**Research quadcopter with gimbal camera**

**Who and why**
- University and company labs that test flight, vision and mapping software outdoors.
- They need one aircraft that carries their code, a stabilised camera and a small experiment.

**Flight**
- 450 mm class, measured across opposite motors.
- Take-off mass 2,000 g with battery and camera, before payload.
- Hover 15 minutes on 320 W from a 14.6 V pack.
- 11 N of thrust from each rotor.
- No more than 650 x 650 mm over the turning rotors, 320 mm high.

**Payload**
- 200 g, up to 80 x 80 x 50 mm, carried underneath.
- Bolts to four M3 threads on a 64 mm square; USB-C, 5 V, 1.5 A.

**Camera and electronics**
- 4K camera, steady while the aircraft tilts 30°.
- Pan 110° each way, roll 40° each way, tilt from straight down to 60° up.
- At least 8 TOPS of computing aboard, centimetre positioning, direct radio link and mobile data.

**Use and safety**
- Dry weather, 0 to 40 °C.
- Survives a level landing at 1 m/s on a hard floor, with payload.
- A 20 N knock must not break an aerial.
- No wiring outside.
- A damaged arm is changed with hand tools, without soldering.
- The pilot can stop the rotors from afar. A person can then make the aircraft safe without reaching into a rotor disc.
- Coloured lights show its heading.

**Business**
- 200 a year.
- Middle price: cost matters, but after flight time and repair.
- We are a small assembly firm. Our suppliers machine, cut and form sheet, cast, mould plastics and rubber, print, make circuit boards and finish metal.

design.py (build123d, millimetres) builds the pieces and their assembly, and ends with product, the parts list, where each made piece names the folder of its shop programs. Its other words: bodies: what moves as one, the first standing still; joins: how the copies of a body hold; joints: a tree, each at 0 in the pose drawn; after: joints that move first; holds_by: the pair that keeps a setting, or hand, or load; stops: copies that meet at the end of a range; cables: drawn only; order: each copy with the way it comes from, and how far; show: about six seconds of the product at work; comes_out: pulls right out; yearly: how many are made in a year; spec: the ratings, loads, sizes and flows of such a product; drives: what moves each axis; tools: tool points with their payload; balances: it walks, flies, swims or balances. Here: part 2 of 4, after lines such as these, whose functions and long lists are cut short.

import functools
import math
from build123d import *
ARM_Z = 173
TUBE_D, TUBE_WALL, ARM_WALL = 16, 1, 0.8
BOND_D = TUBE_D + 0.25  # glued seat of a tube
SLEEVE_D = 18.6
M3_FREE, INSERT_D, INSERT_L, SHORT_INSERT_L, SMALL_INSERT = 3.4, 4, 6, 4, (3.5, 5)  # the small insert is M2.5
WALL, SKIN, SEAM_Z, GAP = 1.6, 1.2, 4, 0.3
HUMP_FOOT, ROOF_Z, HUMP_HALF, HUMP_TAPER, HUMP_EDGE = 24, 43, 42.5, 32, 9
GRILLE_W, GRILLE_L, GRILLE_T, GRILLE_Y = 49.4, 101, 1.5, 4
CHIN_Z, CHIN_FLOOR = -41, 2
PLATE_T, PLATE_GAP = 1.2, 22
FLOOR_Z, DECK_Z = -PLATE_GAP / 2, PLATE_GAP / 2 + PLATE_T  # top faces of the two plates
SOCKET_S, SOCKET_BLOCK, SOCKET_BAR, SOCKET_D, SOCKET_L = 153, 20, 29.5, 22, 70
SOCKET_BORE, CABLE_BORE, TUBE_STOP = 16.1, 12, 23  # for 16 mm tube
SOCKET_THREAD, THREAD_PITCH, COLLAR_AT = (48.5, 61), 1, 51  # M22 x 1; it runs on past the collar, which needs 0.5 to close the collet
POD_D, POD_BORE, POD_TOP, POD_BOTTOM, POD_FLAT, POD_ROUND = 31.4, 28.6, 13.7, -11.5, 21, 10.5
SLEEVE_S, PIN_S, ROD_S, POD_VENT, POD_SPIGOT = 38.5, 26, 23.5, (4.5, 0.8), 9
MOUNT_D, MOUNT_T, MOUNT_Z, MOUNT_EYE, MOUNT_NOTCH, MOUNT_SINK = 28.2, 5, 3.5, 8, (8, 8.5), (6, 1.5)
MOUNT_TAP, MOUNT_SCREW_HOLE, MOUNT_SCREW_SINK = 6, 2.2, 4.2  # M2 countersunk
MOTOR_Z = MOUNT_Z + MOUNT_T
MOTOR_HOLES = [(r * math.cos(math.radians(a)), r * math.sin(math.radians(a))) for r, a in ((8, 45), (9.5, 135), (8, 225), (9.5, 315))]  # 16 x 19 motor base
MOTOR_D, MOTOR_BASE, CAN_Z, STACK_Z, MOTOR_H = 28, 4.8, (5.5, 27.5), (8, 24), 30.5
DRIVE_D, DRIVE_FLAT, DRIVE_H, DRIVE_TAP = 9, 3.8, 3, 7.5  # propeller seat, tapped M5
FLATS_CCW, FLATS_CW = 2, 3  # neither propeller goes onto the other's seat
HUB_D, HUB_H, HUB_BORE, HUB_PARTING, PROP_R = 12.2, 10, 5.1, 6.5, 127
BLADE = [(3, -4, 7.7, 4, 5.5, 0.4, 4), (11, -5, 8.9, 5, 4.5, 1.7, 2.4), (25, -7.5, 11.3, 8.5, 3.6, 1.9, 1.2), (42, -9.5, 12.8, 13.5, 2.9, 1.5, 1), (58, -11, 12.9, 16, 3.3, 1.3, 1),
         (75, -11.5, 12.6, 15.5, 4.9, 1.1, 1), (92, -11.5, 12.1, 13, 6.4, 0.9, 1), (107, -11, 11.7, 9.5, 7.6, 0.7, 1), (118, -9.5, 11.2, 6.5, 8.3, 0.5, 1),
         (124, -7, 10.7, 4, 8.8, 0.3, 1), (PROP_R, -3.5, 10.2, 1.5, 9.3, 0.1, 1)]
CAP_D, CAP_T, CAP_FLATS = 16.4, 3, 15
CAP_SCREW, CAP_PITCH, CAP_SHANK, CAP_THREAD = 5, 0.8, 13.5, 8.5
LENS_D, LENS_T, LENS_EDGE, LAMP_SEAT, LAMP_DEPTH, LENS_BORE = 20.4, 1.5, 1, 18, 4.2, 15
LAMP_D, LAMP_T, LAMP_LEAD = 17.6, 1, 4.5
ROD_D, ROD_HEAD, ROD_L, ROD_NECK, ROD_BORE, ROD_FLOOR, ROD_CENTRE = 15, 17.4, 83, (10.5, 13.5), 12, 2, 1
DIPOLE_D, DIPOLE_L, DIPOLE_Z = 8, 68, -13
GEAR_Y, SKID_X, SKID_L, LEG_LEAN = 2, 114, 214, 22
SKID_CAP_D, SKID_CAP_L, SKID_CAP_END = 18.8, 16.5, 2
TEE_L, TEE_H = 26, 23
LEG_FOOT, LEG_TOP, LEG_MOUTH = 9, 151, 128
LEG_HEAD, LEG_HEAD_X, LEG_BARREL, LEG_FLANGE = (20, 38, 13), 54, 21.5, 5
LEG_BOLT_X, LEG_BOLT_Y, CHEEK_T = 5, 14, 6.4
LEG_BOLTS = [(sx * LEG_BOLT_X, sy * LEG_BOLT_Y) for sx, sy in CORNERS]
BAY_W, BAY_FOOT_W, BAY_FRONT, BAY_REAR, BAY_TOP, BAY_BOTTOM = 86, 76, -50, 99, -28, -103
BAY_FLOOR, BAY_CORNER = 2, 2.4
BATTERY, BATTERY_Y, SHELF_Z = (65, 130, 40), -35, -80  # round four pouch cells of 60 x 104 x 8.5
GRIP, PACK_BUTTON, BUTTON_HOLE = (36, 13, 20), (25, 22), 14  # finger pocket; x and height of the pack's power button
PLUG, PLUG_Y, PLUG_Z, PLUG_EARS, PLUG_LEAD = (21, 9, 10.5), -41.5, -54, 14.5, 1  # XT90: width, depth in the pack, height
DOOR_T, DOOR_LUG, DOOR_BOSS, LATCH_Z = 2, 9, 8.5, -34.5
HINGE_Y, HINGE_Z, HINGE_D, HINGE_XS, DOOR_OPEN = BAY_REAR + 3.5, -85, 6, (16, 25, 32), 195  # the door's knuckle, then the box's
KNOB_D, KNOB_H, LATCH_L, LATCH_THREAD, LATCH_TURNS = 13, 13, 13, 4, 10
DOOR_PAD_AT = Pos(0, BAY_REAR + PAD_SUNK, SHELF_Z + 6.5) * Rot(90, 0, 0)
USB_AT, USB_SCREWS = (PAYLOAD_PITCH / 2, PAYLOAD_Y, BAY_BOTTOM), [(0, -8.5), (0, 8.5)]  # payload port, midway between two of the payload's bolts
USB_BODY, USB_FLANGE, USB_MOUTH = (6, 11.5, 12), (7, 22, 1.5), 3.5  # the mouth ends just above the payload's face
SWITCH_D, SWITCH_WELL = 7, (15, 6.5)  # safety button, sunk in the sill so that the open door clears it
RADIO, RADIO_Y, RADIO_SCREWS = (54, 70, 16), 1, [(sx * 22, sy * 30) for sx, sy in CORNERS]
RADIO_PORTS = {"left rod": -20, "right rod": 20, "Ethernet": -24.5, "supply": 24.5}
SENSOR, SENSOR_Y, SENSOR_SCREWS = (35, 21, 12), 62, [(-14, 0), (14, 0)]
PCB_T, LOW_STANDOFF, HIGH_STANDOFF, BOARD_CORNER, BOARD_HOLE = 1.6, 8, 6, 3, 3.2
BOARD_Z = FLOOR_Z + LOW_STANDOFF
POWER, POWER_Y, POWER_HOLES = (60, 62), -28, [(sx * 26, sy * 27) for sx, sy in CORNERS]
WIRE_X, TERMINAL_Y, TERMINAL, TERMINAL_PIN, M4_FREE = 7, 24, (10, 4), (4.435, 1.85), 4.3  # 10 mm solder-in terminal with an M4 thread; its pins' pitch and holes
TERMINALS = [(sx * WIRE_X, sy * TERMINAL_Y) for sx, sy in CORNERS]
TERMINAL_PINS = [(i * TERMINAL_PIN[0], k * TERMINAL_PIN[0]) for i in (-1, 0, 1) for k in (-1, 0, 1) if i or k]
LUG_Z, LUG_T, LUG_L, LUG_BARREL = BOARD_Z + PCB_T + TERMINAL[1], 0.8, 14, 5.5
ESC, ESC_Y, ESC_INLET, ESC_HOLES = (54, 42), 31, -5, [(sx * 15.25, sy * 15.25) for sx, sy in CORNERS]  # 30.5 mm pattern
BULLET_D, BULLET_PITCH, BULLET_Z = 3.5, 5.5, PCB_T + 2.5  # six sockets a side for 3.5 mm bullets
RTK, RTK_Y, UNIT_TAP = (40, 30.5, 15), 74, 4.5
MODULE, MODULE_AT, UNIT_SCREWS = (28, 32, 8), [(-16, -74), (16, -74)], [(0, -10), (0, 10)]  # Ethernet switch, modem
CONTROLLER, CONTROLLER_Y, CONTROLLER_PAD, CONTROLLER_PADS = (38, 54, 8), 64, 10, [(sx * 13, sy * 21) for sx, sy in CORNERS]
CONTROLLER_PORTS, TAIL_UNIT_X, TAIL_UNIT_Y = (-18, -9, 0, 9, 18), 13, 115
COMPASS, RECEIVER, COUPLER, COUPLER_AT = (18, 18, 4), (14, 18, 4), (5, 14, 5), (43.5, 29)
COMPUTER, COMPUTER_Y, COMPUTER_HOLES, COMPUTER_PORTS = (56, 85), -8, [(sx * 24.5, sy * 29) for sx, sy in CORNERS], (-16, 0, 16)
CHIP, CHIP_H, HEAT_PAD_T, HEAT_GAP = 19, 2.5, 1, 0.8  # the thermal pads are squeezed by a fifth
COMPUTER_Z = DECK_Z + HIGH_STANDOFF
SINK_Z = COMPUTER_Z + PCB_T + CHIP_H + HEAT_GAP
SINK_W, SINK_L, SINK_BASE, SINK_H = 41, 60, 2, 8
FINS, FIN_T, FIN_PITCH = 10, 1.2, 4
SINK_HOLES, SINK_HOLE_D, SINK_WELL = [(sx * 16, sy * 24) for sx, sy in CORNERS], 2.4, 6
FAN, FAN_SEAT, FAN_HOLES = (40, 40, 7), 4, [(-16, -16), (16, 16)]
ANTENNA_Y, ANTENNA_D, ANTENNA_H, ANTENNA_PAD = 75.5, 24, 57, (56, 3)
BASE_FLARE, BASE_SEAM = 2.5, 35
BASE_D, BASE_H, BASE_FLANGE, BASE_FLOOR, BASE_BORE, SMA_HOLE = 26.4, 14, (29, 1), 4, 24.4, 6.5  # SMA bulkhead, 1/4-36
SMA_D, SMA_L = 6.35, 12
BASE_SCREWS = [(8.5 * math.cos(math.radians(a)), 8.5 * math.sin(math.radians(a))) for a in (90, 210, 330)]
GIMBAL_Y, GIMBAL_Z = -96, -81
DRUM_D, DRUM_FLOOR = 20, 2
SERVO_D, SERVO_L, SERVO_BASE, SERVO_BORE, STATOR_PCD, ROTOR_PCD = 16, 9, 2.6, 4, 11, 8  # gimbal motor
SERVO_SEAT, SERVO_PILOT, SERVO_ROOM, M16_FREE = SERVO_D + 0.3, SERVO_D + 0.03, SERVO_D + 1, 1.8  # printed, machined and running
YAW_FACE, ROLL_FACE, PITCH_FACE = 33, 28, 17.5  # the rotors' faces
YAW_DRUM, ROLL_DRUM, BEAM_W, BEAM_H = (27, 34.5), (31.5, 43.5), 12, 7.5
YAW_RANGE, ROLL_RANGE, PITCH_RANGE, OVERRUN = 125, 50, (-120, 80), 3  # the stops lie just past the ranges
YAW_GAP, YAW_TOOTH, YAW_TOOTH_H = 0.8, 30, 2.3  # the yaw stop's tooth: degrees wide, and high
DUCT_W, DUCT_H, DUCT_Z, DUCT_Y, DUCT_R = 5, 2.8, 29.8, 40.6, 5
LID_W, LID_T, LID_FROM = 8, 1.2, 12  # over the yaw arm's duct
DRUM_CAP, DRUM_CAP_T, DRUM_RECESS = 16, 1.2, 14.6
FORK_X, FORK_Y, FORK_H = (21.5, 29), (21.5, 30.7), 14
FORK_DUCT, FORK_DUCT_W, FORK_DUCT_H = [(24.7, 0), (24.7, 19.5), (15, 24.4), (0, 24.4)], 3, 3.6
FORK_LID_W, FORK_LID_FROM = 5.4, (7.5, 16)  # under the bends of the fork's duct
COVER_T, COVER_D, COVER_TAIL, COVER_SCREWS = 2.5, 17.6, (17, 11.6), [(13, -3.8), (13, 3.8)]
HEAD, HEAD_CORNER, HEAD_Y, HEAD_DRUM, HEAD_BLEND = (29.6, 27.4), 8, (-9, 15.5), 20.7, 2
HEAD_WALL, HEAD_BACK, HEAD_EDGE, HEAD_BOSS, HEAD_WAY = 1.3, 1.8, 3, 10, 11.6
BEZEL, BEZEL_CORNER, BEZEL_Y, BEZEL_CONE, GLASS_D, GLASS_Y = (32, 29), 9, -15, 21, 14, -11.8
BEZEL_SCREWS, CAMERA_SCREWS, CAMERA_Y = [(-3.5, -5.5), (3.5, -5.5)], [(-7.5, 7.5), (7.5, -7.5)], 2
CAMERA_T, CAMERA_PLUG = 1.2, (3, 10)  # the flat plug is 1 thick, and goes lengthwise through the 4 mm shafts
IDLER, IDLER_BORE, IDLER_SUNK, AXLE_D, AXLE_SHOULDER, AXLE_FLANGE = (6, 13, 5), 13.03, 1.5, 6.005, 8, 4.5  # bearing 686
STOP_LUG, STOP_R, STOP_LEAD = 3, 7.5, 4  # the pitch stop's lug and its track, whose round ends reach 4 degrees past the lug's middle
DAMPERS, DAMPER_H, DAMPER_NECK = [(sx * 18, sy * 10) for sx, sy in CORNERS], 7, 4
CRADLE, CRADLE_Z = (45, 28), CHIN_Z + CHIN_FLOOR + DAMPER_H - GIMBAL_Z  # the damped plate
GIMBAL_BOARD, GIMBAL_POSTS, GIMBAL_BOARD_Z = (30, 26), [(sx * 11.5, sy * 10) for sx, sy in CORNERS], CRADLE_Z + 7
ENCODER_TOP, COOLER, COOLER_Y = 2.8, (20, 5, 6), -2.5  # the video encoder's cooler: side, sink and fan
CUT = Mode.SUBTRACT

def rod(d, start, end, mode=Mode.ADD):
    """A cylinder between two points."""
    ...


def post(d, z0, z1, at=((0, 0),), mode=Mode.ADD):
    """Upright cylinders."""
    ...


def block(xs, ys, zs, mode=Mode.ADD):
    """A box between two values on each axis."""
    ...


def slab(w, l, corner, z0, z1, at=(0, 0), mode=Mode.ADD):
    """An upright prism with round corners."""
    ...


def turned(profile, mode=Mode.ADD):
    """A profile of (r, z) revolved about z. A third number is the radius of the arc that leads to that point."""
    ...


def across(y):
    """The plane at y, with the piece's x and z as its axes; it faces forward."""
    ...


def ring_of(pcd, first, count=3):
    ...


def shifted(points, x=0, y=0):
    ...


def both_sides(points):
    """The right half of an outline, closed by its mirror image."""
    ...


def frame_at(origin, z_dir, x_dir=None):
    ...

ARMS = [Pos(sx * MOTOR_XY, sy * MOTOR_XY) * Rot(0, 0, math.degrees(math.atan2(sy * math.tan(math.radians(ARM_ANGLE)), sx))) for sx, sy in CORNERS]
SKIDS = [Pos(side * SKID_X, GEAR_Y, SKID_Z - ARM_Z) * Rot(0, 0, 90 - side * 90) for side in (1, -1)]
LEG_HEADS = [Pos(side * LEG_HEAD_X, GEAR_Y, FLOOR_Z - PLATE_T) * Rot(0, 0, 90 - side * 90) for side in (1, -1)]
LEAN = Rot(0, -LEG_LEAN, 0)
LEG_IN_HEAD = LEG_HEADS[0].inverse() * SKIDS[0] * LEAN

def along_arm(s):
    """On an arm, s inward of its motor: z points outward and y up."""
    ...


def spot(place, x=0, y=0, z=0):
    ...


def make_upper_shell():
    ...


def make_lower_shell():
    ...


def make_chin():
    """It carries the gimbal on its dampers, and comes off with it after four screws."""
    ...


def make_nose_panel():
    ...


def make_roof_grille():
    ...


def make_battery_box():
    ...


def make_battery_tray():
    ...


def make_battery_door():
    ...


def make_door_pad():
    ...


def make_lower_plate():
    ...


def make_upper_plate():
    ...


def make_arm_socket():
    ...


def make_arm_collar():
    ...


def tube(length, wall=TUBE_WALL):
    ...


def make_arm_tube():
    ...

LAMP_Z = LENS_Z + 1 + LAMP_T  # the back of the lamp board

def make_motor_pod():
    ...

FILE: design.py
def make_motor_mount():
    width, root = MOUNT_NOTCH
    with BuildPart() as part:
        with BuildSketch():
            Circle(MOUNT_D / 2)
            Circle(MOUNT_EYE / 2, mode=CUT)
            SlotCenterPoint((-MOUNT_D, 0), (-root - width / 2, 0), width, mode=CUT)
        extrude(amount=MOUNT_T)
        post(M3_FREE, 0, MOUNT_T, MOTOR_HOLES, CUT)
        post(MOUNT_SINK[0], 0, MOUNT_SINK[1], MOTOR_HOLES, CUT)
        for side in (-1, 1):
            rod(2, (0, side * MOUNT_D / 2, MOUNT_T / 2), (0, side * (MOUNT_D / 2 - MOUNT_TAP), MOUNT_T / 2), CUT)
    return part.part


# The bought 2216 outrunner stands on z = 0.
MOTOR_BEARINGS = (0.6, STACK_Z[1] - 4)


def make_motor_base():
    with BuildPart() as part:
        turned([(4.5, 0), (MOTOR_D / 2 - 1.2, 0), (MOTOR_D / 2 - 0.3, 1), (MOTOR_D / 2 - 0.3, MOTOR_BASE), (5.5, MOTOR_BASE), (5.5, STACK_Z[1]), (4.5, STACK_Z[1]),
                (4.5, MOTOR_BEARINGS[1]), (3.8, MOTOR_BEARINGS[1]), (3.8, MOTOR_BEARINGS[0] + 4), (4.5, MOTOR_BEARINGS[0] + 4)])
        post(3, 0, MOTOR_BASE, MOTOR_HOLES, CUT)
        post(4.5, 0, MOTOR_BASE, [(10, 0), (0, 10), (0, -10)], CUT)
        block((-MOTOR_D, -7.5), (-MOUNT_NOTCH[0] / 2, MOUNT_NOTCH[0] / 2), (0, MOTOR_BASE), CUT)  # the leads go down through this slot and the mount's notch
    return part.part


def make_motor_stator():  # twelve wound teeth
    with BuildPart() as part:
        with BuildSketch(Plane.XY.offset(STACK_Z[0])):
            Circle(11)
            Circle(5.5, mode=CUT)
            with PolarLocations(9.5, 12, 15):
                Rectangle(5, 1, mode=CUT)
        extrude(amount=STACK_Z[1] - STACK_Z[0])
        with PolarLocations(8.5, 12):
            block((-1.6, 1.6), (-1.2, 1.2), (STACK_Z[0] - 2, STACK_Z[1] + 2))
    return part.part


def make_motor_bearing():  # 684
    return bearing_ring(4.04, 9, 4)


def make_motor_can():
    with BuildPart() as part:
        post(MOTOR_D, *CAN_Z)
        post(MOTOR_D - 2, *CAN_Z, mode=CUT)
        with PolarLocations(12.2, 14):  # magnets
            block((-0.9, 0.9), (-2, 2), STACK_Z)
    return part.part


def drive_outline(flats, play=0):
    """The seat that takes the motor's torque."""
    with BuildSketch() as outline:
        Circle(DRIVE_D / 2 + play)
        with PolarLocations(DRIVE_FLAT + play, flats, 90):
            Rectangle(DRIVE_D, DRIVE_D, align=(Align.MIN, Align.CENTER), mode=CUT)
    return outline.sketch


def make_motor_bell(flats=FLATS_CCW):
    r, top, seat = MOTOR_D / 2, MOTOR_H, drive_outline(flats)
    with BuildPart() as part:
        turned([(0, -1.2), (2, -1.2), (2, -0.2), (3.4, -0.2), (3.4, 0.5), (2, 0.5), (2, STACK_Z[1] + 0.1), (2.8, STACK_Z[1] + 0.1), (5, CAN_Z[1]), (r, CAN_Z[1]),
                (r, top - 1.2), (r - 1.2, top), (0, top)])
        extrude(Pos(0, 0, top) * seat, DRIVE_H)
        post(CAP_SCREW, top + DRIVE_H - DRIVE_TAP, top + DRIVE_H, mode=CUT)
        # four vents between four pairs of spokes
        with BuildSketch(Plane.XY.offset(CAN_Z[1] + 0.8)):
            Circle(r + 1)
            Circle(6.4, mode=CUT)
            for turn in (45, 135):
                Rectangle(3 * r, 7, rotation=turn, mode=CUT)
        extrude(amount=top, mode=CUT)
        with BuildSketch(Plane.XY.offset(CAN_Z[1])):
            Circle(r - 1.2)
            Circle(6.8, mode=CUT)
            for turn in (45, 135):
                Rectangle(3 * r, 7.6, rotation=turn, mode=CUT)
        extrude(amount=1, mode=CUT)
        with PolarLocations(0, 4, 45):
            block((7, r + 1), (-1.7, 1.7), (CAN_Z[1], top), CUT)
    return part.part


def blade_section(r, lead_y, lead_z, trail_y, trail_z, camber, edge):
    """A flat-bottomed aerofoil with a land at both edges."""
    lead, trail, half = Vector(r, lead_y, lead_z), Vector(r, trail_y, trail_z), Vector(0, 0, edge / 2)
    crown = lead + (trail - lead) * 0.38 + half + Vector(0, 0, camber)
    back = Edge.make_spline([lead + half, crown, trail + half], parameters=[0, 0.4, 1])
    return Wire([back, Edge.make_line(trail + half, trail - half), Edge.make_line(trail - half, lead - half), Edge.make_line(lead - half, lead + half)])


def propeller(flats):
    """10 x 5 inch, turning clockwise from above."""
    blade, seat = Solid.make_loft([blade_section(*row) for row in BLADE]), drive_outline(flats, 0.1)
    with BuildPart() as part:
        turned([(0, 0), (HUB_D / 2 - 0.15, 0), (HUB_D / 2, HUB_PARTING), (HUB_D / 2 - 0.1, HUB_H), (0, HUB_H)])
        with PolarLocations(0, 2):
            add(blade)
        # bore for the cap's shank, and the motor's seat, which stays below the blades' roots
        post(HUB_BORE, 0, HUB_H, mode=CUT)
        extrude(seat, DRIVE_H, mode=CUT)
    return part.part


def make_propeller_cw():
    return propeller(FLATS_CW)


def make_propeller_ccw():  # mirrored, since four propellers of one hand could not hold a heading
    clockwise = propeller(FLATS_CCW)
    with BuildPart() as part:
        add(clockwise.mirror(Plane.XZ))
    return part.part


CAP_OUTSIDE = [(CAP_SCREW / 2 - 0.6, -CAP_SHANK), (CAP_SCREW / 2, 0.6 - CAP_SHANK), (CAP_SCREW / 2, 0), (CAP_D / 2, 0), (CAP_D / 2, CAP_T - 0.3), (CAP_D / 2 - 0.3, CAP_T)]


def make_propeller_cap():
    """Its M5 thread is left-handed on the clockwise rotors, so that every cap tightens in use."""
    with BuildPart() as part:
        turned([(0, -CAP_SHANK), *CAP_OUTSIDE, (0, CAP_T)])
        for side in (-1, 1):
            block((-CAP_D, CAP_D), (side * CAP_FLATS / 2, side * CAP_D), (0, CAP_T), CUT)  # for a 15 mm spanner
    return part.part


LENS_SPIGOT = LAMP_DEPTH - 0.2
LENS_OUTSIDE = [(LENS_D / 2 - LENS_EDGE, -LENS_T), (LENS_D / 2, LENS_EDGE - LENS_T, -LENS_EDGE), (LENS_D / 2, 0), (LAMP_SEAT / 2 - 0.1, 0),
                (LAMP_SEAT / 2 - 0.1, LENS_SPIGOT - 0.3), (LAMP_SEAT / 2 - 0.4, LENS_SPIGOT)]


def make_lens():
    with BuildPart() as part:
        turned([(0, -LENS_T), *LENS_OUTSIDE, (0, LENS_SPIGOT)])
        post(LENS_BORE, 0, LENS_SPIGOT, mode=CUT)
    return part.part


def make_lamp_board():
    with BuildPart() as part:
        post(LAMP_D, 0, LAMP_T)
    return part.part


ROD_OUTSIDE = [(ROD_D / 2 - 0.6, -ROD_L), (ROD_D / 2, 0.6 - ROD_L), (ROD_D / 2, -ROD_NECK[1]), (ROD_HEAD / 2, -ROD_NECK[0]), (ROD_HEAD / 2, -0.3), (ROD_HEAD / 2 - 0.3, 0)]


def make_antenna_rod():
    with BuildPart() as part:
        turned([(0, -ROD_L), *ROD_OUTSIDE, (0, 0)])
        post(ROD_BORE, ROD_FLOOR - ROD_L, 0, mode=CUT)
        turned([(0, -ROD_L), (ROD_CENTRE, -ROD_L), (0, ROD_CENTRE - ROD_L)], CUT)  # the lathe's centre hole
    return part.part


def make_dipole():
    with BuildPart() as part:
        post(DIPOLE_D, -DIPOLE_L / 2, 0)
        post(1.5, -DIPOLE_L, -DIPOLE_L / 2)
    return part.part


# ---- Landing gear
def make_leg_socket():
    w, l, h = LEG_HEAD
    with BuildPart() as part:
        slab(w, l, 4, -h, 0)
        with Locations(LEG_IN_HEAD):
            post(LEG_BARREL, LEG_MOUTH, LEG_TOP + 3)
            post(BOND_D, LEG_MOUTH - 1, LEG_TOP, mode=CUT)
            add(Solid.make_cone(BOND_D / 2 + 0.7, BOND_D / 2, 0.7, Plane.XY.offset(LEG_MOUTH)), mode=CUT)
        post(M3_FREE, -h, 0, LEG_BOLTS, CUT)
        post(6.2, -h, -LEG_FLANGE, LEG_BOLTS, CUT)
    return part.part


def make_leg_block():
    """It stands between the plates over a leg, so that they take the leg's moment as pull and push."""
    with BuildPart() as part:
        with BuildSketch():
            with GridLocations(0, 2 * LEG_BOLT_Y, 1, 2):
                SlotCenterToCenter(2 * LEG_BOLT_X, CHEEK_T)
            Rectangle(WALL, 2 * LEG_BOLT_Y)
            with Locations(*LEG_BOLTS):
                Circle(M3_FREE / 2, mode=CUT)
        extrude(amount=PLATE_GAP)
    return part.part


def make_leg_tube():
    return tube(LEG_TOP - LEG_FOOT)


def make_skid_tube():
    return tube(SKID_L)


TEE_NECK, TEE_VENT = SLEEVE_D - 0.2, 12


def make_skid_tee():
    with BuildPart() as part:
        rod(SLEEVE_D, (0, -TEE_L / 2, 0), (0, TEE_L / 2, 0))
        post(TEE_NECK, 0, TEE_H)
        rod(BOND_D, (0, -TEE_L / 2, 0), (0, TEE_L / 2, 0), CUT)
        post(BOND_D, LEG_FOOT, TEE_H, mode=CUT)
        post(TEE_VENT, 0, LEG_FOOT, mode=CUT)
    return part.part


def make_skid_cap():
    with BuildPart() as part:
        post(SKID_CAP_D, 0, SKID_CAP_L)
        fillet(part.edges().sort_by(Axis.Z)[0], 0.8)
        post(TUBE_D - 0.6, SKID_CAP_END, SKID_CAP_L, mode=CUT)  # stretched over the skid
    return part.part


# ---- Antenna
BASE_OUTSIDE = [(BASE_FLANGE[0] / 2, 0), (BASE_FLANGE[0] / 2, BASE_FLANGE[1]), (BASE_D / 2, BASE_FLARE), (BASE_D / 2, BASE_H - 0.3), (BASE_D / 2 - 0.3, BASE_H)]


def make_antenna_base():
    with BuildPart() as part:
        turned([(SMA_HOLE / 2, 0), *BASE_OUTSIDE, (BASE_BORE / 2, BASE_H), (BASE_BORE / 2, BASE_FLOOR), (SMA_HOLE / 2, BASE_FLOOR)])
        post(3, 0, BASE_FLOOR, BASE_SCREWS, CUT)
    return part.part


def make_antenna():
    with BuildPart() as part:
        post(ANTENNA_D, BASE_FLOOR + 2.5, ANTENNA_H)
        fillet(part.edges().sort_by(Axis.Z)[-1], 1)
        post(SMA_D, BASE_FLOOR + 2.5, SMA_L + 0.5, mode=CUT)
    return part.part


def make_antenna_jack():
    with BuildPart() as part:
        with BuildSketch():
            RegularPolygon(4.6, 6)
        extrude(amount=-2)
        post(SMA_D, 0, SMA_L)
        post(4, -5, -2)
    return part.part


def make_jack_nut():
    with BuildPart() as part:
        with BuildSketch():
            RegularPolygon(4.6, 6)
            Circle(SMA_D / 2, mode=CUT)
        extrude(amount=2)
    return part.part


# ---- Electronics. Bought units stand on z = 0
def bare_board(size, holes):
    with BuildPart() as part:
        slab(*size, BOARD_CORNER, 0, PCB_T)
        post(BOARD_HOLE, 0, PCB_T, holes, CUT)
    return part.part


def cased_unit(size, screws):
    with BuildPart() as part:
        slab(*size[:2], 2, 0, size[2])
        chamfer(part.edges().group_by(Axis.Z)[-1], 0.6)
        if screws:
            post(3, 0, UNIT_TAP, screws, CUT)
    return part.part


def make_power_board():
    with BuildPart() as part:
        add(bare_board(POWER, POWER_HOLES))
        post(M4_FREE, 0, PCB_T, TERMINALS, CUT)
        post(TERMINAL_PIN[1], 0, PCB_T, [pin for terminal in TERMINALS for pin in shifted(TERMINAL_PINS, *terminal)], CUT)
    return part.part


def make_power_terminal():
    side, height = TERMINAL
    with BuildPart() as part:
        slab(side, side, 0.3, 0, height)
        post(4, 0, height, mode=CUT)
        post(1.1, -PCB_T, 0, TERMINAL_PINS)
    return part.part


def make_ring_lug():
    """Its barrel points along y."""
    with BuildPart() as part:
        post(8.5, 0, LUG_T)
        block((-2, 2), (0, LUG_L / 2 + 1), (0, LUG_T))
        rod(LUG_BARREL, (0, LUG_L / 2, LUG_BARREL / 2 - 0.1), (0, LUG_L, LUG_BARREL / 2 - 0.1))
        post(M4_FREE, 0, LUG_T, mode=CUT)
    return part.part


def make_speed_controller():
    edge, bullets = ESC[0] / 2, [(k - 2.5) * BULLET_PITCH for k in range(6)]
    with BuildPart() as part:
        add(bare_board(ESC, ESC_HOLES))
        slab(22, 13, 2, PCB_T, 6, (0, 9))
        block((-5, 5), (ESC[1] / 2 - 4, ESC[1] / 2), (PCB_T, 6))  # signal socket
        for side in (-1, 1):
            block((side * (WIRE_X - 3), side * (WIRE_X + 3)), (ESC_INLET, ESC_INLET + 6), (PCB_T, 6.6))  # its own supply lead is soldered here
            block((side * (edge - 8), side * edge), (-3 * BULLET_PITCH, 3 * BULLET_PITCH), (PCB_T, 6.6))
            for y in bullets:
                rod(BULLET_D, (side * (edge - 7), y, BULLET_Z), (side * edge, y, BULLET_Z), CUT)
    return part.part


def make_flight_controller():
    with BuildPart() as part:
        add(cased_unit(CONTROLLER, []))
        for side in (-1, 1):
            # plug sockets along the sides and at the rear
            for y in CONTROLLER_PORTS:
                block((side * (CONTROLLER[0] / 2 - 1), side * CONTROLLER[0] / 2), (y - 3.5, y + 3.5), (2, 6), CUT)
            block((side * 3, side * 10), (CONTROLLER[1] / 2 - 1, CONTROLLER[1] / 2), (2, 6), CUT)
    return part.part


def make_computer():
    with BuildPart() as part:
        add(bare_board(COMPUTER, COMPUTER_HOLES))
        slab(CHIP, CHIP, 1, PCB_T, PCB_T + CHIP_H)
        slab(14, 10, 0.5, PCB_T, PCB_T + 1.2, (0, 22))
        post(5, PCB_T, SINK_Z - COMPUTER_Z, SINK_HOLES)
        post(2, 0, SINK_Z - COMPUTER_Z, SINK_HOLES, CUT)
        for side in (-1, 1):
            for y in COMPUTER_PORTS:
                block((side * 22, side * COMPUTER[0] / 2), (y - 6, y + 6), (PCB_T, PCB_T + 4.2))  # plug sockets
    return part.part


def heat_pad(side):
    with BuildPart() as part:
        slab(side, side, 1, 0, HEAT_PAD_T)
    return part.part


FIN_XS = [(k - (FINS - 1) / 2) * FIN_PITCH for k in range(FINS)]
SINK_SECTION = [(-SINK_W / 2, 0), (SINK_W / 2, 0), (SINK_W / 2, SINK_BASE),
                *[p for x in reversed(FIN_XS) for p in ((x + FIN_T / 2, SINK_BASE), (x + FIN_T / 2, SINK_H), (x - FIN_T / 2, SINK_H), (x - FIN_T / 2, SINK_BASE))], (-SINK_W / 2, SINK_BASE)]


def make_heat_sink():
    with BuildPart() as part:
        with BuildSketch(Plane.XZ):
            Polygon(*SINK_SECTION, align=None)
        extrude(amount=SINK_L / 2, both=True)
        with BuildSketch(Plane.XY.offset(SINK_BASE)):  # room for the screws' heads
            for x, y in SINK_HOLES:
                SlotCenterPoint((x + math.copysign(SINK_WELL, x), y), (x, y), SINK_WELL)
        extrude(amount=SINK_H, mode=CUT)
        post(SINK_HOLE_D, 0, SINK_BASE, SINK_HOLES, CUT)
        post(2, 0, SINK_BASE, FAN_HOLES, CUT)
    return part.part


def fan(side, height):
    """Frame, hub, seven blades and four struts."""
    with BuildPart() as part:
        slab(side, side, side / 12, 0, height)
        post(side - 2, 0, height, mode=CUT)
        post(0.4 * side, 0, height - 0.5)
        with PolarLocations(0, 7), Locations(Pos(0.3 * side, 0, height / 2 + 0.5) * Rot(35, 0, 0)):
            Box(0.26 * side, 0.16 * side, 0.7)
        with PolarLocations(0, 4):
            block((0, side / 2), (-0.8, 0.8), (0, 1))
    return part.part


def make_fan():
    body = fan(*FAN[1:])
    with BuildPart() as part:
        add(body)
        post(2.2, 0, FAN[2], FAN_HOLES, CUT)
        post(4.3, FAN_SEAT, FAN[2], FAN_HOLES, CUT)
    return part.part


def make_rtk_receiver():
    return cased_unit(RTK, UNIT_SCREWS)


def make_radio():
    with BuildPart() as part:
        add(cased_unit(RADIO, RADIO_SCREWS))
        for x in RADIO_PORTS.values():
            rod(3.5, (x, 2 - RADIO[1] / 2, RADIO[2] / 2 - 1), (x, -1 - RADIO[1] / 2, RADIO[2] / 2 - 1))  # plug sockets
    return part.part


def make_coax_coupler():
    w, l, h = COUPLER
    with BuildPart() as part:
        block((-w / 2, w / 2), (-l / 4, l / 4), (0, h))
        rod(3.5, (0, -l / 2, h / 2), (0, l / 2, h / 2))
    return part.part


def make_flow_sensor():
    with BuildPart() as part:
        add(cased_unit(SENSOR, SENSOR_SCREWS))
        post(7, 0, 2, [(-4.5, 0), (4.5, 0)], CUT)
    return part.part


def make_battery():
    (w, l, h), (grip_w, grip_deep, grip_h), socket = BATTERY, GRIP, (PLUG[0] + 2 * GAP, PLUG[2] + 2 * GAP)
    with BuildPart() as part:
        with BuildSketch(Plane.XZ):
            with Locations((0, h / 2)):
                RectangleRounded(w, h, 3)
        extrude(amount=-l)
        # XT90 socket; it and the pack's nose have a lead-in
        with BuildSketch(Plane.XZ):
            with Locations((0, PLUG_Z - SHELF_Z + PLUG[2] / 2)):
                Rectangle(*socket)
        extrude(amount=-PLUG[1] - 0.5, mode=CUT)
        chamfer(part.edges().group_by(Axis.Y)[0], PLUG_LEAD)
        # a pocket for two fingers, with a lip to pull on, and the power button
        block((-grip_w / 2, grip_w / 2), (l - grip_deep, l), (h - 7 - grip_h, h - 7), CUT)
        block((-grip_w / 2, grip_w / 2), (l - grip_deep, l - 2), (h - 7, h - 2), CUT)
        rod(8, (PACK_BUTTON[0], l, PACK_BUTTON[1]), (PACK_BUTTON[0], l + 3, PACK_BUTTON[1]))
    return part.part


def make_battery_plug():
    with BuildPart() as part:
        block((-PLUG[0] / 2, PLUG[0] / 2), (-4, BATTERY_Y + PLUG[1] - PLUG_Y), (0, PLUG[2]))
        chamfer(part.edges().group_by(Axis.Y)[-1], PLUG_LEAD)
        slab(2 * PLUG_EARS + 6, 7, 2, 0, 2)
        post(2.4, 0, 2, [(-PLUG_EARS, 0), (PLUG_EARS, 0)], CUT)
    return part.part


def make_safety_button():
    with BuildPart() as part:
        post(9.5, -14, -SKIN)
        block((-3, 3), (-0.3, 0.3), (-19, -14))
        post(SWITCH_D, -SKIN, 3)
        post(4, 3, 6)
    return part.part


def make_payload_port():
    """Its flange lies under the box's floor, and its mouth points down."""
    (w, l, h), (flange_w, flange_l, flange_t) = USB_BODY, USB_FLANGE
    with BuildPart() as part:
        slab(w, l, 1, -USB_MOUTH, h)
        slab(flange_w, flange_l, 2, -flange_t, 0)
        post(1.9, -flange_t, 0, USB_SCREWS, CUT)
        with BuildSketch(Plane.XY.offset(-USB_MOUTH)):
            SlotOverall(8.4, 2.6, rotation=90)  # USB-C
        extrude(amount=6.2, mode=CUT)
    return part.part


# ---- Gimbal
# Each motor's rotor face is at z = 0 of its seat, and its stator lies toward +z.
YAW_SEAT = frame_at((0, 0, YAW_FACE), (0, 0, 1), (0, -1, 0))
ROLL_SEAT = frame_at((0, ROLL_FACE, 0), (0, 1, 0), (0, 0, -1))
PITCH_SEAT = frame_at((PITCH_FACE, 0, 0), (1, 0, 0), (0, -1, 0))
IDLER_SEAT = frame_at((-PITCH_FACE, 0, 0), (-1, 0, 0), (0, -1, 0))
STATOR_SCREWS, ROTOR_SCREWS = ring_of(STATOR_PCD, 0), ring_of(ROTOR_PCD, 0)


def servo_floor(z, screws):
    """Screw holes and the cables' slot in the floor that starts at z of a motor's seat."""
    post(M16_FREE, z, z + DRUM_FLOOR, screws, CUT)
    post(SERVO_BORE + 0.4, z, z + DRUM_FLOOR, mode=CUT)
    if screws is STATOR_SCREWS:
        block((-7, 0), (-1.5, 1.5), (z, z + DRUM_FLOOR), CUT)


def rim_sector(inner, outer, z0, z1, angle, mode=Mode.ADD):
    """A part of a ring about z, with its middle at the rear."""
    with BuildSketch(Plane.YZ.rotated((0, 0, -angle / 2))) as section:
        with Locations((inner / 2, z0)):
            Rectangle((outer - inner) / 2, z1 - z0, align=Align.MIN)
    revolve(section.sketch, Axis.Z, angle, mode=mode)


def make_gimbal_stator():
    with BuildPart() as part:
        post(SERVO_D, SERVO_L - SERVO_BASE, SERVO_L)
        post(SERVO_D - 3, 3.2, SERVO_L - SERVO_BASE)
        post(SERVO_BORE + 1.04, 3.2, SERVO_L, mode=CUT)
        post(1.6, SERVO_L - 3, SERVO_L, STATOR_SCREWS, CUT)
    return part.part


def make_gimbal_rotor():
    with BuildPart() as part:
        turned([(SERVO_BORE / 2, 0), (SERVO_D / 2 - 0.3, 0), (SERVO_D / 2, 0.3), (SERVO_D / 2, SERVO_L - SERVO_BASE - 0.3), (SERVO_D / 2 - 1.2, SERVO_L - SERVO_BASE - 0.3),
                (SERVO_D / 2 - 1.2, 3.1), (SERVO_BORE / 2 + 0.5, 3.1), (SERVO_BORE / 2 + 0.5, SERVO_L - 0.5), (SERVO_BORE / 2, SERVO_L - 0.5)])
        post(1.6, 0, 2.8, ROTOR_SCREWS, CUT)
    return part.part

def make_gimbal_base():
    floor = YAW_FACE + SERVO_L
    with BuildPart() as part:
        post(DRUM_D, YAW_DRUM[1] + YAW_GAP, CRADLE_Z)
        slab(*CRADLE, 4, CRADLE_Z, CRADLE_Z + 2)
        post(4, CRADLE_Z + 2, GIMBAL_BOARD_Z, GIMBAL_POSTS)
        post(SERVO_ROOM, YAW_DRUM[1], floor, mode=CUT)
        post(SERVO_ROOM, floor + DRUM_FLOOR, CRADLE_Z + 2, mode=CUT)
        # the track of the yaw arm's tooth; what is left of the rim in front is the stop
        rim_sector(SERVO_D, DRUM_D + 1, YAW_DRUM[1], YAW_DRUM[1] + YAW_TOOTH_H + 0.5, 2 * (YAW_RANGE + OVERRUN) + YAW_TOOTH, CUT)
        with Locations(YAW_SEAT):
            servo_floor(SERVO_L, STATOR_SCREWS)
        post(DAMPER_NECK, CRADLE_Z, CRADLE_Z + 2, DAMPERS, CUT)
        post(1.35, CRADLE_Z + 1, GIMBAL_BOARD_Z, GIMBAL_POSTS, CUT)
    return part.part


def beam_band(width, thick, mode=Mode.ADD):
    """A band under the outside of the yaw arm's beam, from drum to drum."""
    top, back = YAW_DRUM[1], ROLL_DRUM[1]
    with BuildSketch(Plane.YZ) as band:
        with BuildLine():
            FilletPolyline((LID_FROM, top - thick / 2), (back - thick / 2, top - thick / 2), (back - thick / 2, LID_FROM), radius=BEAM_H + 2 - thick / 2)
        trace(line_width=thick)
    extrude(band.sketch, width / 2, both=True, mode=mode)


def make_yaw_arm():
    (bottom, top), (front, back) = YAW_DRUM, ROLL_DRUM
    with BuildPart() as part:
        post(DRUM_D, bottom, top)
        fillet(part.edges().sort_by(Axis.Z)[0], 1.5)
        rod(DRUM_D, (0, front, 0), (0, back, 0))
        with BuildSketch(Plane.YZ) as beam:
            Polygon((5, bottom), (back - BEAM_H, bottom), (back - BEAM_H, 5), (back, 5), (back, top), (5, top), align=None)
            fillet(beam.vertices().group_by(Axis.X)[-1].sort_by(Axis.Y)[-1], BEAM_H + 2)
            fillet(beam.vertices().filter_by(lambda v: (v.X, v.Y) == (back - BEAM_H, bottom)), 2)
        extrude(amount=BEAM_W / 2, both=True)
        rim_sector(SERVO_ROOM, DRUM_D, top, top + YAW_TOOTH_H, YAW_TOOTH)  # the stop's tooth
        # the yaw rotor's seat, and the roll stator's, each with a capped recess behind it
        with Locations(YAW_SEAT):
            post(SERVO_SEAT, 0, SERVO_L, mode=CUT)
            servo_floor(-DRUM_FLOOR, ROTOR_SCREWS)
        post(DRUM_RECESS, bottom, YAW_FACE - DRUM_FLOOR, mode=CUT)
        post(DRUM_CAP, bottom, bottom + DRUM_CAP_T, mode=CUT)
        with Locations(ROLL_SEAT):
            post(SERVO_ROOM, 0, SERVO_L, mode=CUT)
            servo_floor(SERVO_L, STATOR_SCREWS)
        rod(DRUM_RECESS, (0, ROLL_FACE + SERVO_L + DRUM_FLOOR, 0), (0, back, 0), CUT)
        rod(DRUM_CAP, (0, back - DRUM_CAP_T, 0), (0, back, 0), CUT)
        # cable duct, which lies open under its lid
        with BuildSketch(Plane.YZ):
            with BuildLine():
                FilletPolyline((3, DUCT_Z), (DUCT_Y, DUCT_Z), (DUCT_Y, 3), radius=DUCT_R)
            trace(line_width=DUCT_H)
        extrude(amount=DUCT_W / 2, both=True, mode=CUT)
        for face, depth in ((Plane.XY.offset(bottom), DUCT_Z - bottom), (across(back), back - DUCT_Y)):  # and under both caps
            with BuildSketch(face):
                Circle(DRUM_CAP / 2)
                Rectangle(DUCT_W, DRUM_CAP, align=(Align.CENTER, Align.MIN), mode=Mode.INTERSECT)
            extrude(amount=depth, mode=CUT)
        beam_band(DUCT_W, top - DUCT_Z, CUT)
        beam_band(LID_W + GAP, LID_T, CUT)
    return part.part


def make_duct_lid():
    with BuildPart() as part:
        beam_band(LID_W, LID_T)
        # its ends stand clear of the rebate's
        block((-LID_W, LID_W), (0, LID_FROM + GAP), (0, YAW_DRUM[1]), CUT)
        block((-LID_W, LID_W), (0, ROLL_DRUM[1]), (0, LID_FROM + GAP), CUT)
    return part.part


def make_drum_cap():
    with BuildPart() as part:
        post(DRUM_CAP - 0.4, 0, DRUM_CAP_T)
        chamfer(part.edges().sort_by(Axis.Z)[-1], 0.2)
    return part.part


def cover_outline(grow):
    """A drum's lid with a tail over the cable duct; x runs back along the fork's arm."""
    with BuildSketch() as outline:
        Circle(COVER_D / 2 + grow)
        with Locations((COVER_TAIL[0] / 2, 0)):
            RectangleRounded(COVER_TAIL[0] + 2 * grow, COVER_TAIL[1] + 2 * grow, 2)
    return outline.sketch


COVERS = [frame_at((side * (FORK_X[1] - COVER_T), 0, 0), (side, 0, 0), (0, 1, 0)) for side in (1, -1)]


def make_fork():
    (inner, outer), (front, back) = FORK_X, FORK_Y
    seat = cover_outline(GAP)
    with BuildPart() as part:
        with BuildSketch():
            Polygon(*both_sides([(14, front), (inner, 17), (inner, 0), (outer, 0), (outer, 22), (15, back)]), align=None)
        extrude(amount=FORK_H / 2, both=True)
        rod(DRUM_D, (0, front, 0), (0, back, 0))
        for side in (-1, 1):
            rod(DRUM_D, (side * inner, 0, 0), (side * outer, 0, 0))
        # the seats of the pitch stator and the idler axle are reamed in one pass, and the rotor runs in a relief
        rod(SERVO_PILOT, (-outer, 0, 0), (outer, 0, 0), CUT)
        rod(SERVO_ROOM, (inner, 0, 0), (PITCH_FACE + SERVO_L - SERVO_BASE, 0, 0), CUT)
        for cover in COVERS:
            extrude(cover * seat, COVER_T, mode=CUT)
            with Locations(cover):
                post(1.35, -5, 0, COVER_SCREWS, CUT)
                block((0, COVER_TAIL[0]), (-FORK_DUCT_H / 2, FORK_DUCT_H / 2), (-1, 0), CUT)  # the duct lies open under the cover
        # the roll rotor's seat and the cable duct
        with Locations(ROLL_SEAT):
            post(SERVO_SEAT, 0, SERVO_L, mode=CUT)
            servo_floor(-DRUM_FLOOR, ROTOR_SCREWS)
        rod(12, (0, front, 0), (0, ROLL_FACE - DRUM_FLOOR, 0), CUT)
        with BuildSketch() as duct:
            with BuildLine():
                FilletPolyline(*both_sides(FORK_DUCT[:-1]), radius=4)
            trace(line_width=FORK_DUCT_W)
        extrude(amount=FORK_DUCT_H / 2, both=True, mode=CUT)
        # round the bends the duct is open below, for the plugs; the bridges at the hub and the drums keep the leads in
        with BuildSketch():
            add(duct.sketch)
            Rectangle(2 * outer, 2 * COVER_TAIL[0], mode=CUT)
            Rectangle(DRUM_D - 4, 2 * back, mode=CUT)
        extrude(amount=-DRUM_D, mode=CUT)
    return part.part


def make_fork_lid():
    """A flat strip under a bend of the fork's duct; turned over, it fits the other bend."""
    x, y = FORK_LID_FROM
    with BuildPart() as part:
        with BuildSketch():
            with BuildLine():
                FilletPolyline(*FORK_DUCT, radius=4)
            trace(line_width=FORK_LID_W)
            Rectangle(2 * FORK_X[1], 2 * y, mode=CUT)
            Rectangle(2 * x, 2 * FORK_Y[1], mode=CUT)
        extrude(amount=LID_T)
    return part.part


FORK_LIDS = [Pos(0, 0, -FORK_H / 2 - LID_T), Pos(0, 0, -FORK_H / 2) * Rot(0, 180, 0)]
COVER_HOLES = ring_of(STATOR_PCD, 180) + COVER_SCREWS
COVER_WEB = 1.2  # under the screw heads


def make_fork_cover():
    outline = cover_outline(0)
    with BuildPart() as part:
        extrude(outline, COVER_T)
        post(1.9, 0, COVER_T, COVER_HOLES, CUT)
        post(3.5, COVER_WEB, COVER_T, COVER_HOLES, CUT)
    return part.part


# along the idler's seat: the journal, the shoulder for the inner ring, the stop's lug and the flange
AXLE_NECK = HEAD_DRUM - IDLER_SUNK - PITCH_FACE
AXLE_FROM, AXLE_LUG = AXLE_NECK - IDLER[2], (AXLE_NECK + GAP, SERVO_L - AXLE_FLANGE)
AXLE_OUTSIDE = [(AXLE_D / 2 - 0.3, AXLE_FROM), (AXLE_D / 2, AXLE_FROM + 0.3), (AXLE_D / 2, AXLE_NECK), (AXLE_SHOULDER / 2, AXLE_NECK),
                (AXLE_SHOULDER / 2, AXLE_LUG[0]), (SERVO_D / 2 - 0.3, AXLE_LUG[0]), (SERVO_D / 2, AXLE_LUG[0] + 0.3), (SERVO_D / 2, SERVO_L)]
AXLE_DUCT = (3, 3.5)  # the cable's slot in the outer face: wide, deep
STOP_TRACK = (90 - PITCH_RANGE[1] - OVERRUN - STOP_LEAD, PITCH_RANGE[1] - PITCH_RANGE[0] + 2 * (OVERRUN + STOP_LEAD))  # start and sweep


def make_idler_axle():
    with BuildPart() as part:
        turned([(SERVO_BORE / 2, AXLE_FROM), *AXLE_OUTSIDE, (SERVO_BORE / 2, SERVO_L)])
        with BuildSketch(Plane.XY.offset(AXLE_LUG[0])):
            Circle(SERVO_D)
            Circle(AXLE_SHOULDER / 2, mode=CUT)
            Rectangle(STOP_LUG, SERVO_D, align=(Align.CENTER, Align.MIN), mode=CUT)
        extrude(amount=AXLE_LUG[1] - AXLE_LUG[0], mode=CUT)
        post(1.6, SERVO_L - AXLE_FLANGE, SERVO_L, STATOR_SCREWS, CUT)
        block((-SERVO_D, 0), (-AXLE_DUCT[0] / 2, AXLE_DUCT[0] / 2), (SERVO_L - AXLE_DUCT[1], SERVO_L), CUT)
    return part.part


def bearing_ring(bore, outside, width):
    with BuildPart() as part:
        post(outside, 0, width)
        post(bore, 0, width, mode=CUT)
    return part.part


def make_idler_inner_ring():
    return bearing_ring(IDLER[0], 8.2, IDLER[2])


def make_idler_outer_ring():
    return bearing_ring(8.3, IDLER[1], IDLER[2])


HEAD_ROOM, HEAD_BOSS_Y = [size - 2 * HEAD_WALL for size in HEAD], CAMERA_Y + CAMERA_T + HEAT_GAP


def make_camera_housing():
    """It is the camera's heat sink: a boss reaches the back of the sensor's board."""
    (w, h), (front, back) = HEAD, HEAD_Y
    with BuildPart() as part:
        with BuildSketch(across(-back)):
            RectangleRounded(w, h, HEAD_CORNER)
        extrude(amount=-2 * back)
        fillet(part.edges().group_by(Axis.Y)[-1], HEAD_EDGE)
        rod(DRUM_D, (-HEAD_DRUM, 0, 0), (HEAD_DRUM, 0, 0))
        fillet(part.edges(Select.NEW), HEAD_BLEND)
        # the front ends at the bezel, and beside it at the drums
        block((-BEZEL[0] / 2 - GAP / 2, BEZEL[0] / 2 + GAP / 2), (-back, front), (-h, h), CUT)
        block((-w, w), (-back, -DRUM_D / 2), (-h, h), CUT)
        with BuildSketch(across(front)):
            RectangleRounded(*HEAD_ROOM, HEAD_CORNER - HEAD_WALL)
        extrude(amount=front - back + HEAD_BACK, mode=CUT)
        block((-HEAD_BOSS / 2, HEAD_BOSS / 2), (HEAD_BOSS_Y, back), (-HEAD_BOSS / 2, HEAD_BOSS / 2))
        # the pitch rotor's seat, the idler bearing's and the track of the stop's lug
        with Locations(PITCH_SEAT):
            post(SERVO_PILOT, 0, SERVO_L, mode=CUT)
            post(M16_FREE, HEAD_ROOM[0] / 2 - PITCH_FACE, 0, ROTOR_SCREWS, CUT)
        rod(HEAD_WAY, (-HEAD_DRUM, 0, 0), (-HEAD_BOSS, 0, 0), CUT)
        rod(IDLER_BORE, (-HEAD_DRUM, 0, 0), (IDLER_SUNK + IDLER[2] - HEAD_DRUM, 0, 0), CUT)
        with BuildSketch(Plane(IDLER_SEAT).offset(AXLE_NECK)):
            with BuildLine():
                track = CenterArc((0, 0), STOP_R, *STOP_TRACK)
            SlotArc(track, STOP_LUG)
        extrude(amount=IDLER_SUNK, mode=CUT)
        post(1.9, -h / 2, -HEAD_BOSS, BEZEL_SCREWS, CUT)
    return part.part


def make_camera_bezel():
    front, floor = HEAD_Y[0], -HEAD_ROOM[1] / 2
    with BuildPart() as part:
        with BuildSketch(across(BEZEL_Y)):
            RectangleRounded(*BEZEL, BEZEL_CORNER)
        extrude(amount=BEZEL_Y - front)
        fillet(part.edges().group_by(Axis.Y)[0], 2)
        # lip, tongue and the camera's posts
        with BuildSketch(across(front)):
            RectangleRounded(*(size - 2 * GAP for size in HEAD_ROOM), HEAD_CORNER - HEAD_WALL)
        extrude(amount=-1.5)
        with BuildSketch(across(BEZEL_Y + 4)):
            RectangleRounded(HEAD[0] - 4 * WALL, HEAD[1] - 4 * WALL, HEAD_CORNER - 2 * WALL)
        extrude(amount=-5, mode=CUT)
        block((-6, 6), (BEZEL_Y + 4, -3), (floor, floor + 4.5))
        post(1.35, floor, floor + 4.5, BEZEL_SCREWS, CUT)
        for x, z in CAMERA_SCREWS:
            rod(4, (x, BEZEL_Y + 4, z), (x, CAMERA_Y, z))
            rod(1.35, (x, CAMERA_Y - 5, z), (x, CAMERA_Y, z), CUT)
        add(Solid.make_cone(BEZEL_CONE / 2, GLASS_D / 2, 2.5, across(BEZEL_Y).rotated((180, 0, 0))), mode=CUT)
        rod(GLASS_D + 0.4, (0, BEZEL_Y, 0), (0, front, 0), CUT)
    return part.part


def make_camera():
    """It looks along z, from the front of its board."""
    with BuildPart() as part:
        block((-10, 10), (-10, 10), (-CAMERA_T, 0))
        post(GLASS_D, 0, CAMERA_Y - GLASS_Y)
        block((-10, CAMERA_PLUG[0] - 10.2), (-CAMERA_PLUG[1] / 2, CAMERA_PLUG[1] / 2), (0, 2.5))  # cable socket
        post(1.9, -CAMERA_T, 0, CAMERA_SCREWS, CUT)
    return part.part


def make_camera_glass():
    with BuildPart() as part:
        turned([(0, 0), (GLASS_D / 2, 0), (GLASS_D / 2, 0.8), (GLASS_D / 2 - 1.2, 0.8), (GLASS_D / 2 - 1.2, 0.6), (GLASS_D / 2 - 2.4, 0.6), (GLASS_D / 2 - 2.4, 0.4),
                (3.4, 0.4), (0, 1.2, -7.6)])
    return part.part


def make_damper():
    head, low, high = 6, -CHIN_FLOOR, DAMPER_H + 2
    with BuildPart() as part:
        turned([(1, low - 1.5), (head / 2 - 0.8, low - 1.5), (head / 2, low), (DAMPER_NECK / 2, low), (DAMPER_NECK / 2, 0), (head / 2, 0), (head / 2, DAMPER_H, -5),
                (DAMPER_NECK / 2, DAMPER_H), (DAMPER_NECK / 2, high), (head / 2, high), (head / 2 - 0.8, high + 1.5), (1, high + 1.5)])
    return part.part


def make_gimbal_board():
    with BuildPart() as part:
        slab(*GIMBAL_BOARD, 2, 0, 1.2)
        post(1.9, 0, 1.2, GIMBAL_POSTS, CUT)
        slab(12, 12, 0.5, 1.2, ENCODER_TOP, (0, COOLER_Y))
        for side in (-1, 1):
            block((side * 0.5, side * 8), (GIMBAL_BOARD[1] / 2 - 5, GIMBAL_BOARD[1] / 2), (1.2, 5.4))  # supply and Ethernet sockets
        for x in (-6, 0, 6):
            block((x - CAMERA_PLUG[0] / 2, x + CAMERA_PLUG[0] / 2), (-CAMERA_PLUG[1] / 2, CAMERA_PLUG[1] / 2 + 1), (-1.2, 0))  # sockets for the flat plugs
    return part.part


def make_gimbal_cooler():
    side, sink_h, fan_h = COOLER
    top = fan(side, fan_h)
    with BuildPart() as part:
        slab(side, side, side / 12, 0, sink_h)
        with GridLocations(2.4, 0, 7, 1):
            block((-0.8, 0.8), (-side, side), (1, sink_h), CUT)
        add(top.translate((0, 0, sink_h)))
    return part.part


# ---- Standard parts
def screw(d, length, head_d, head_h, key, dome=0):
    """The head bears on z = 0. With key 0 it has a cross recess."""
    r = head_d / 2
    top = [(r, head_h - dome), (key * 0.58 + 0.1 if key else r * 0.6, head_h, -head_d * 0.6)] if dome else [(r, head_h - 0.1 * d), (r - 0.1 * d, head_h)]
    with BuildPart() as part:
        turned([(0, -length), (0.38 * d, -length), (d / 2, 0.12 * d - length), (d / 2, 0), (r, 0), *top, (0, head_h)])
        with BuildSketch(Plane.XY.offset(head_h)):
            if key:
                RegularPolygon(key / 2, 6, major_radius=False)
            else:
                for turn in (0, 90):
                    Rectangle(0.5 * head_d, 0.13 * head_d, rotation=turn)
        extrude(amount=-0.55 * head_h, mode=CUT)
    return part.part


def button_screw(length, d=3):  # ISO 7380
    head_d, head_h, key = {2.5: (4.7, 1.4, 1.5), 3: (5.7, 1.65, 2), 4: (7.6, 2.2, 2.5)}[d]
    return screw(d, length, head_d, head_h, key, 0.85 * head_h)


def cap_screw(d, length):  # ISO 4762
    return screw(d, length, {1.6: 3, 2: 3.8, 3: 5.5}[d], d, {1.6: 1.5, 2: 1.5, 3: 2.5}[d])


def pan_screw(d, length):  # ISO 7045, and screws for plastics
    head_d, head_h = {1.6: (3.2, 1.3), 1.7: (3.2, 1.41), 2: (4, 1.6), 2.2: (4.2, 1.83)}[d]
    return screw(d, length, head_d, head_h, 0, 0.5 * head_h)


def make_mount_screw():  # ISO 7046, M2 x 6; the head's top is at z = 0
    with BuildPart() as part:
        turned([(0, -6), (0.8, -6), (1, -5.8), (1, -0.9), (1.9, 0), (0, 0)])
        with BuildSketch():
            for turn in (0, 90):
                Rectangle(1.9, 0.5, rotation=turn)
        extrude(amount=-0.8, mode=CUT)
    return part.part


def make_arm_grommet():
    with BuildPart() as part:
        post(CABLE_BORE + 2, -1, 0)
        post(CABLE_BORE, 0, 6)
        post(CABLE_BORE - 2, -1, 6, mode=CUT)
    return part.part


def hexagon(flats, length, bore):
    with BuildPart() as part:
        with BuildSketch():
            RegularPolygon(flats / 2, 6, major_radius=False)
            Circle(bore / 2, mode=CUT)
        extrude(amount=length)
    return part.part


def make_lock_nut():
    with BuildPart() as part:
        add(hexagon(5.5, 2.4, 3))
        turned([(1.5, 2.4), (2.6, 2.4), (2.2, 4), (1.5, 4)])
    return part.part


def make_insert(thread=3, d=INSERT_D, length=INSERT_L):
    with BuildPart() as part:
        post(d, -length, 0)
        post(thread, -length, 0, mode=CUT)
    return part.part


def make_pin(length):
    with BuildPart() as part:
        post(2, 0, length)
        chamfer(part.edges().filter_by(GeomType.CIRCLE), 0.2)
    return part.part


def make_thumb_screw():
    with BuildPart() as part:
        post(KNOB_D, 0, KNOB_H)
        chamfer(part.edges().filter_by(GeomType.CIRCLE), 0.6)
        post(2, 0, KNOB_H, ring_of(KNOB_D + 1, 0, 12), CUT)
        post(2.2, -LATCH_L, 0)
        post(3, -LATCH_L, LATCH_THREAD - LATCH_L)
    return part.part


# ---- Assembly
BODY = Pos(0, 0, ARM_Z)
GIMBAL = BODY * Pos(0, GIMBAL_Y, GIMBAL_Z)
ON_ARMS = [BODY * arm for arm in ARMS]
MOTORS = [arm * Pos(0, 0, MOTOR_Z) for arm in ON_ARMS]
LEGS = [BODY * skid * LEAN for skid in SKIDS]
ROOF, ON_COMPUTER = BODY * Pos(0, ANTENNA_Y, ROOF_Z), BODY * Pos(0, COMPUTER_Y, 0)
LATCH = BODY * Pos(0, BAY_REAR + DOOR_BOSS, LATCH_Z)
SERVO_SEATS = [GIMBAL * seat for seat in (YAW_SEAT, ROLL_SEAT, PITCH_SEAT)]
DOWN, FORWARD, AFT = Rot(180, 0, 0), Rot(90, 0, 0), Rot(-90, 0, 0)  # where a screw's head points


def at(points, z, part, turn=Location(), on=BODY):
    """Copies at points of one level."""
    return [on * Pos(x, y, z) * turn * part for x, y in points]


if __name__ == "__main__":
    socket, collar, arm_tube, pod, mount = make_arm_socket(), make_arm_collar(), make_arm_tube(), make_motor_pod(), make_motor_mount()
    motor_base, motor_stator, motor_bearing, motor_can, motor_bell = make_motor_base(), make_motor_stator(), make_motor_bearing(), make_motor_can(), make_motor_bell()
    clockwise, anticlockwise, cap = make_propeller_cw(), make_propeller_ccw(), make_propeller_cap()
    lens, lamp, antenna_rod, dipole = make_lens(), make_lamp_board(), make_antenna_rod(), make_dipole()
    leg_socket, leg_tube, skid_tube, tee, skid_cap = make_leg_socket(), make_leg_tube(), make_skid_tube(), make_skid_tee(), make_skid_cap()
    stator, rotor, cover, drum_cap, module = make_gimbal_stator(), make_gimbal_rotor(), make_fork_cover(), make_drum_cap(), cased_unit(MODULE, UNIT_SCREWS)
    left_bell, leg_block, lug, hinge_pin = make_motor_bell(FLATS_CW), make_leg_block(), make_ring_lug(), make_pin(HINGE_XS[2] - HINGE_XS[0])
    m3x4, m3x5, m3x6, m3x8, leg_bolt, box_screw = button_screw(4), button_screw(5), button_screw(6), button_screw(8), cap_screw(3, 35), cap_screw(3, 25)
    m16x4, small_tapping, tapping, grommet, mount_screw = pan_screw(1.6, 4), pan_screw(1.7, 5), pan_screw(2.2, 9.5), make_arm_grommet(), make_mount_screw()
    cover_screw, plug_screw, insert, pin, nut = pan_screw(1.6, 3), pan_screw(2.2, 6.5), make_insert(), make_pin(3), make_lock_nut()
    terminals, shelf, fork_lid = shifted(TERMINALS, y=POWER_Y), SEAM_Z - GAP, make_fork_lid()
    lower_face, upper_face, bay_floor = FLOOR_Z - PLATE_T, DECK_Z - PLATE_T, BAY_BOTTOM + BAY_FLOOR
    assembly = Compound(children=[
        BODY * make_lower_shell(),  # Lower shell-1
        BODY * make_upper_shell(),  # Upper shell-1
        BODY * make_chin(),  # Chin-1
        BODY * make_nose_panel(),  # Nose panel-1
        BODY * Pos(0, GRILLE_Y, ROOF_Z - GRILLE_T) * make_roof_grille(),  # Roof grille-1
        BODY * make_battery_box(),  # Battery box-1
        BODY * make_battery_tray(),  # Battery tray-1
        BODY * make_battery_door(),  # Battery door-1
        BODY * DOOR_PAD_AT * make_door_pad(),  # Door pad-1
        BODY * Pos(0, 0, lower_face) * make_lower_plate(),  # Lower plate-1
        BODY * Pos(0, 0, upper_face) * make_upper_plate(),  # Upper plate-1
        *[arm * along_arm(SOCKET_S) * socket for arm in ON_ARMS],  # Arm socket
        *[arm * along_arm(SOCKET_S - COLLAR_AT) * collar for arm in ON_ARMS],  # Arm collar
        *[arm * along_arm(SOCKET_S) * grommet for arm in ON_ARMS],  # Arm grommet
        *[arm * along_arm(SOCKET_S - TUBE_STOP) * arm_tube for arm in ON_ARMS],  # Arm tube
        *[arm * pod for arm in ON_ARMS],  # Motor pod
        *[arm * Pos(0, 0, MOUNT_Z) * mount for arm in ON_ARMS],  # Motor mount
        *[motor * motor_base for motor in MOTORS],  # Motor base
        *[motor * motor_stator for motor in MOTORS],  # Motor stator
        *[motor * Pos(0, 0, z) * motor_bearing for motor in MOTORS for z in MOTOR_BEARINGS],  # Motor bearing
        *[motor * motor_can for motor in MOTORS],  # Motor can
        *[motor * motor_bell for motor in MOTORS[0::2]],  # Motor bell
        *[motor * left_bell for motor in MOTORS[1::2]],  # Left-hand motor bell
        *[motor * Pos(0, 0, MOTOR_H) * anticlockwise for motor in MOTORS[0::2]],  # Propeller CCW
        *[motor * Pos(0, 0, MOTOR_H) * clockwise for motor in MOTORS[1::2]],  # Propeller CW
        *[Pos(spot(motor, z=MOTOR_H + HUB_H)) * cap for motor in MOTORS[0::2]],  # Propeller cap
        *[Pos(spot(motor, z=MOTOR_H + HUB_H)) * cap for motor in MOTORS[1::2]],  # Left-hand propeller cap
        *[ON_ARMS[k] * Pos(0, 0, POD_BOTTOM) * lens for k in (1, 2)],  # Red lens
        *[ON_ARMS[k] * Pos(0, 0, POD_BOTTOM) * lens for k in (0, 3)],  # Green lens
        *[arm * Pos(0, 0, LAMP_Z) * DOWN * lamp for arm in ON_ARMS],  # Lamp board
        *[arm * Pos(-ROD_S, 0, POD_BOTTOM) * antenna_rod for arm in ON_ARMS],  # Antenna rod
        *[arm * Pos(-ROD_S, 0, DIPOLE_Z) * dipole for arm in ON_ARMS],  # Dipole
        *[BODY * head * leg_socket for head in LEG_HEADS],  # Leg socket
        *[BODY * head * Pos(0, 0, PLATE_T) * leg_block for head in LEG_HEADS],  # Leg block
        *[leg * Pos(0, 0, LEG_FOOT) * leg_tube for leg in LEGS],  # Leg tube
        *[leg * tee for leg in LEGS],  # Skid tee
        *[leg * FORWARD * Pos(0, 0, -SKID_L / 2) * skid_tube for leg in LEGS],  # Skid tube
        *[leg * end * Pos(0, 0, -SKID_L / 2 - SKID_CAP_END) * skid_cap for leg in LEGS for end in (FORWARD, AFT)],  # Skid cap
        ROOF * make_antenna_base(),  # Antenna base-1
        ROOF * make_antenna(),  # Antenna-1
        ROOF * make_antenna_jack(),  # Antenna jack-1
        ROOF * Pos(0, 0, BASE_FLOOR) * make_jack_nut(),  # Jack nut-1
        BODY * Pos(0, POWER_Y, BOARD_Z) * make_power_board(),  # Power board-1
        *at(terminals, BOARD_Z + PCB_T, make_power_terminal()),  # Power terminal
        *[BODY * Pos(x, y, LUG_Z) * Rot(0, 0, 180 * (y < POWER_Y)) * lug for x, y in terminals],  # Ring lug
        BODY * Pos(0, ESC_Y, BOARD_Z) * make_speed_controller(),  # Speed controller-1
        *at([(side * COUPLER_AT[0], COUPLER_AT[1]) for side in (-1, 1)], FLOOR_Z, make_coax_coupler()),  # Coax coupler
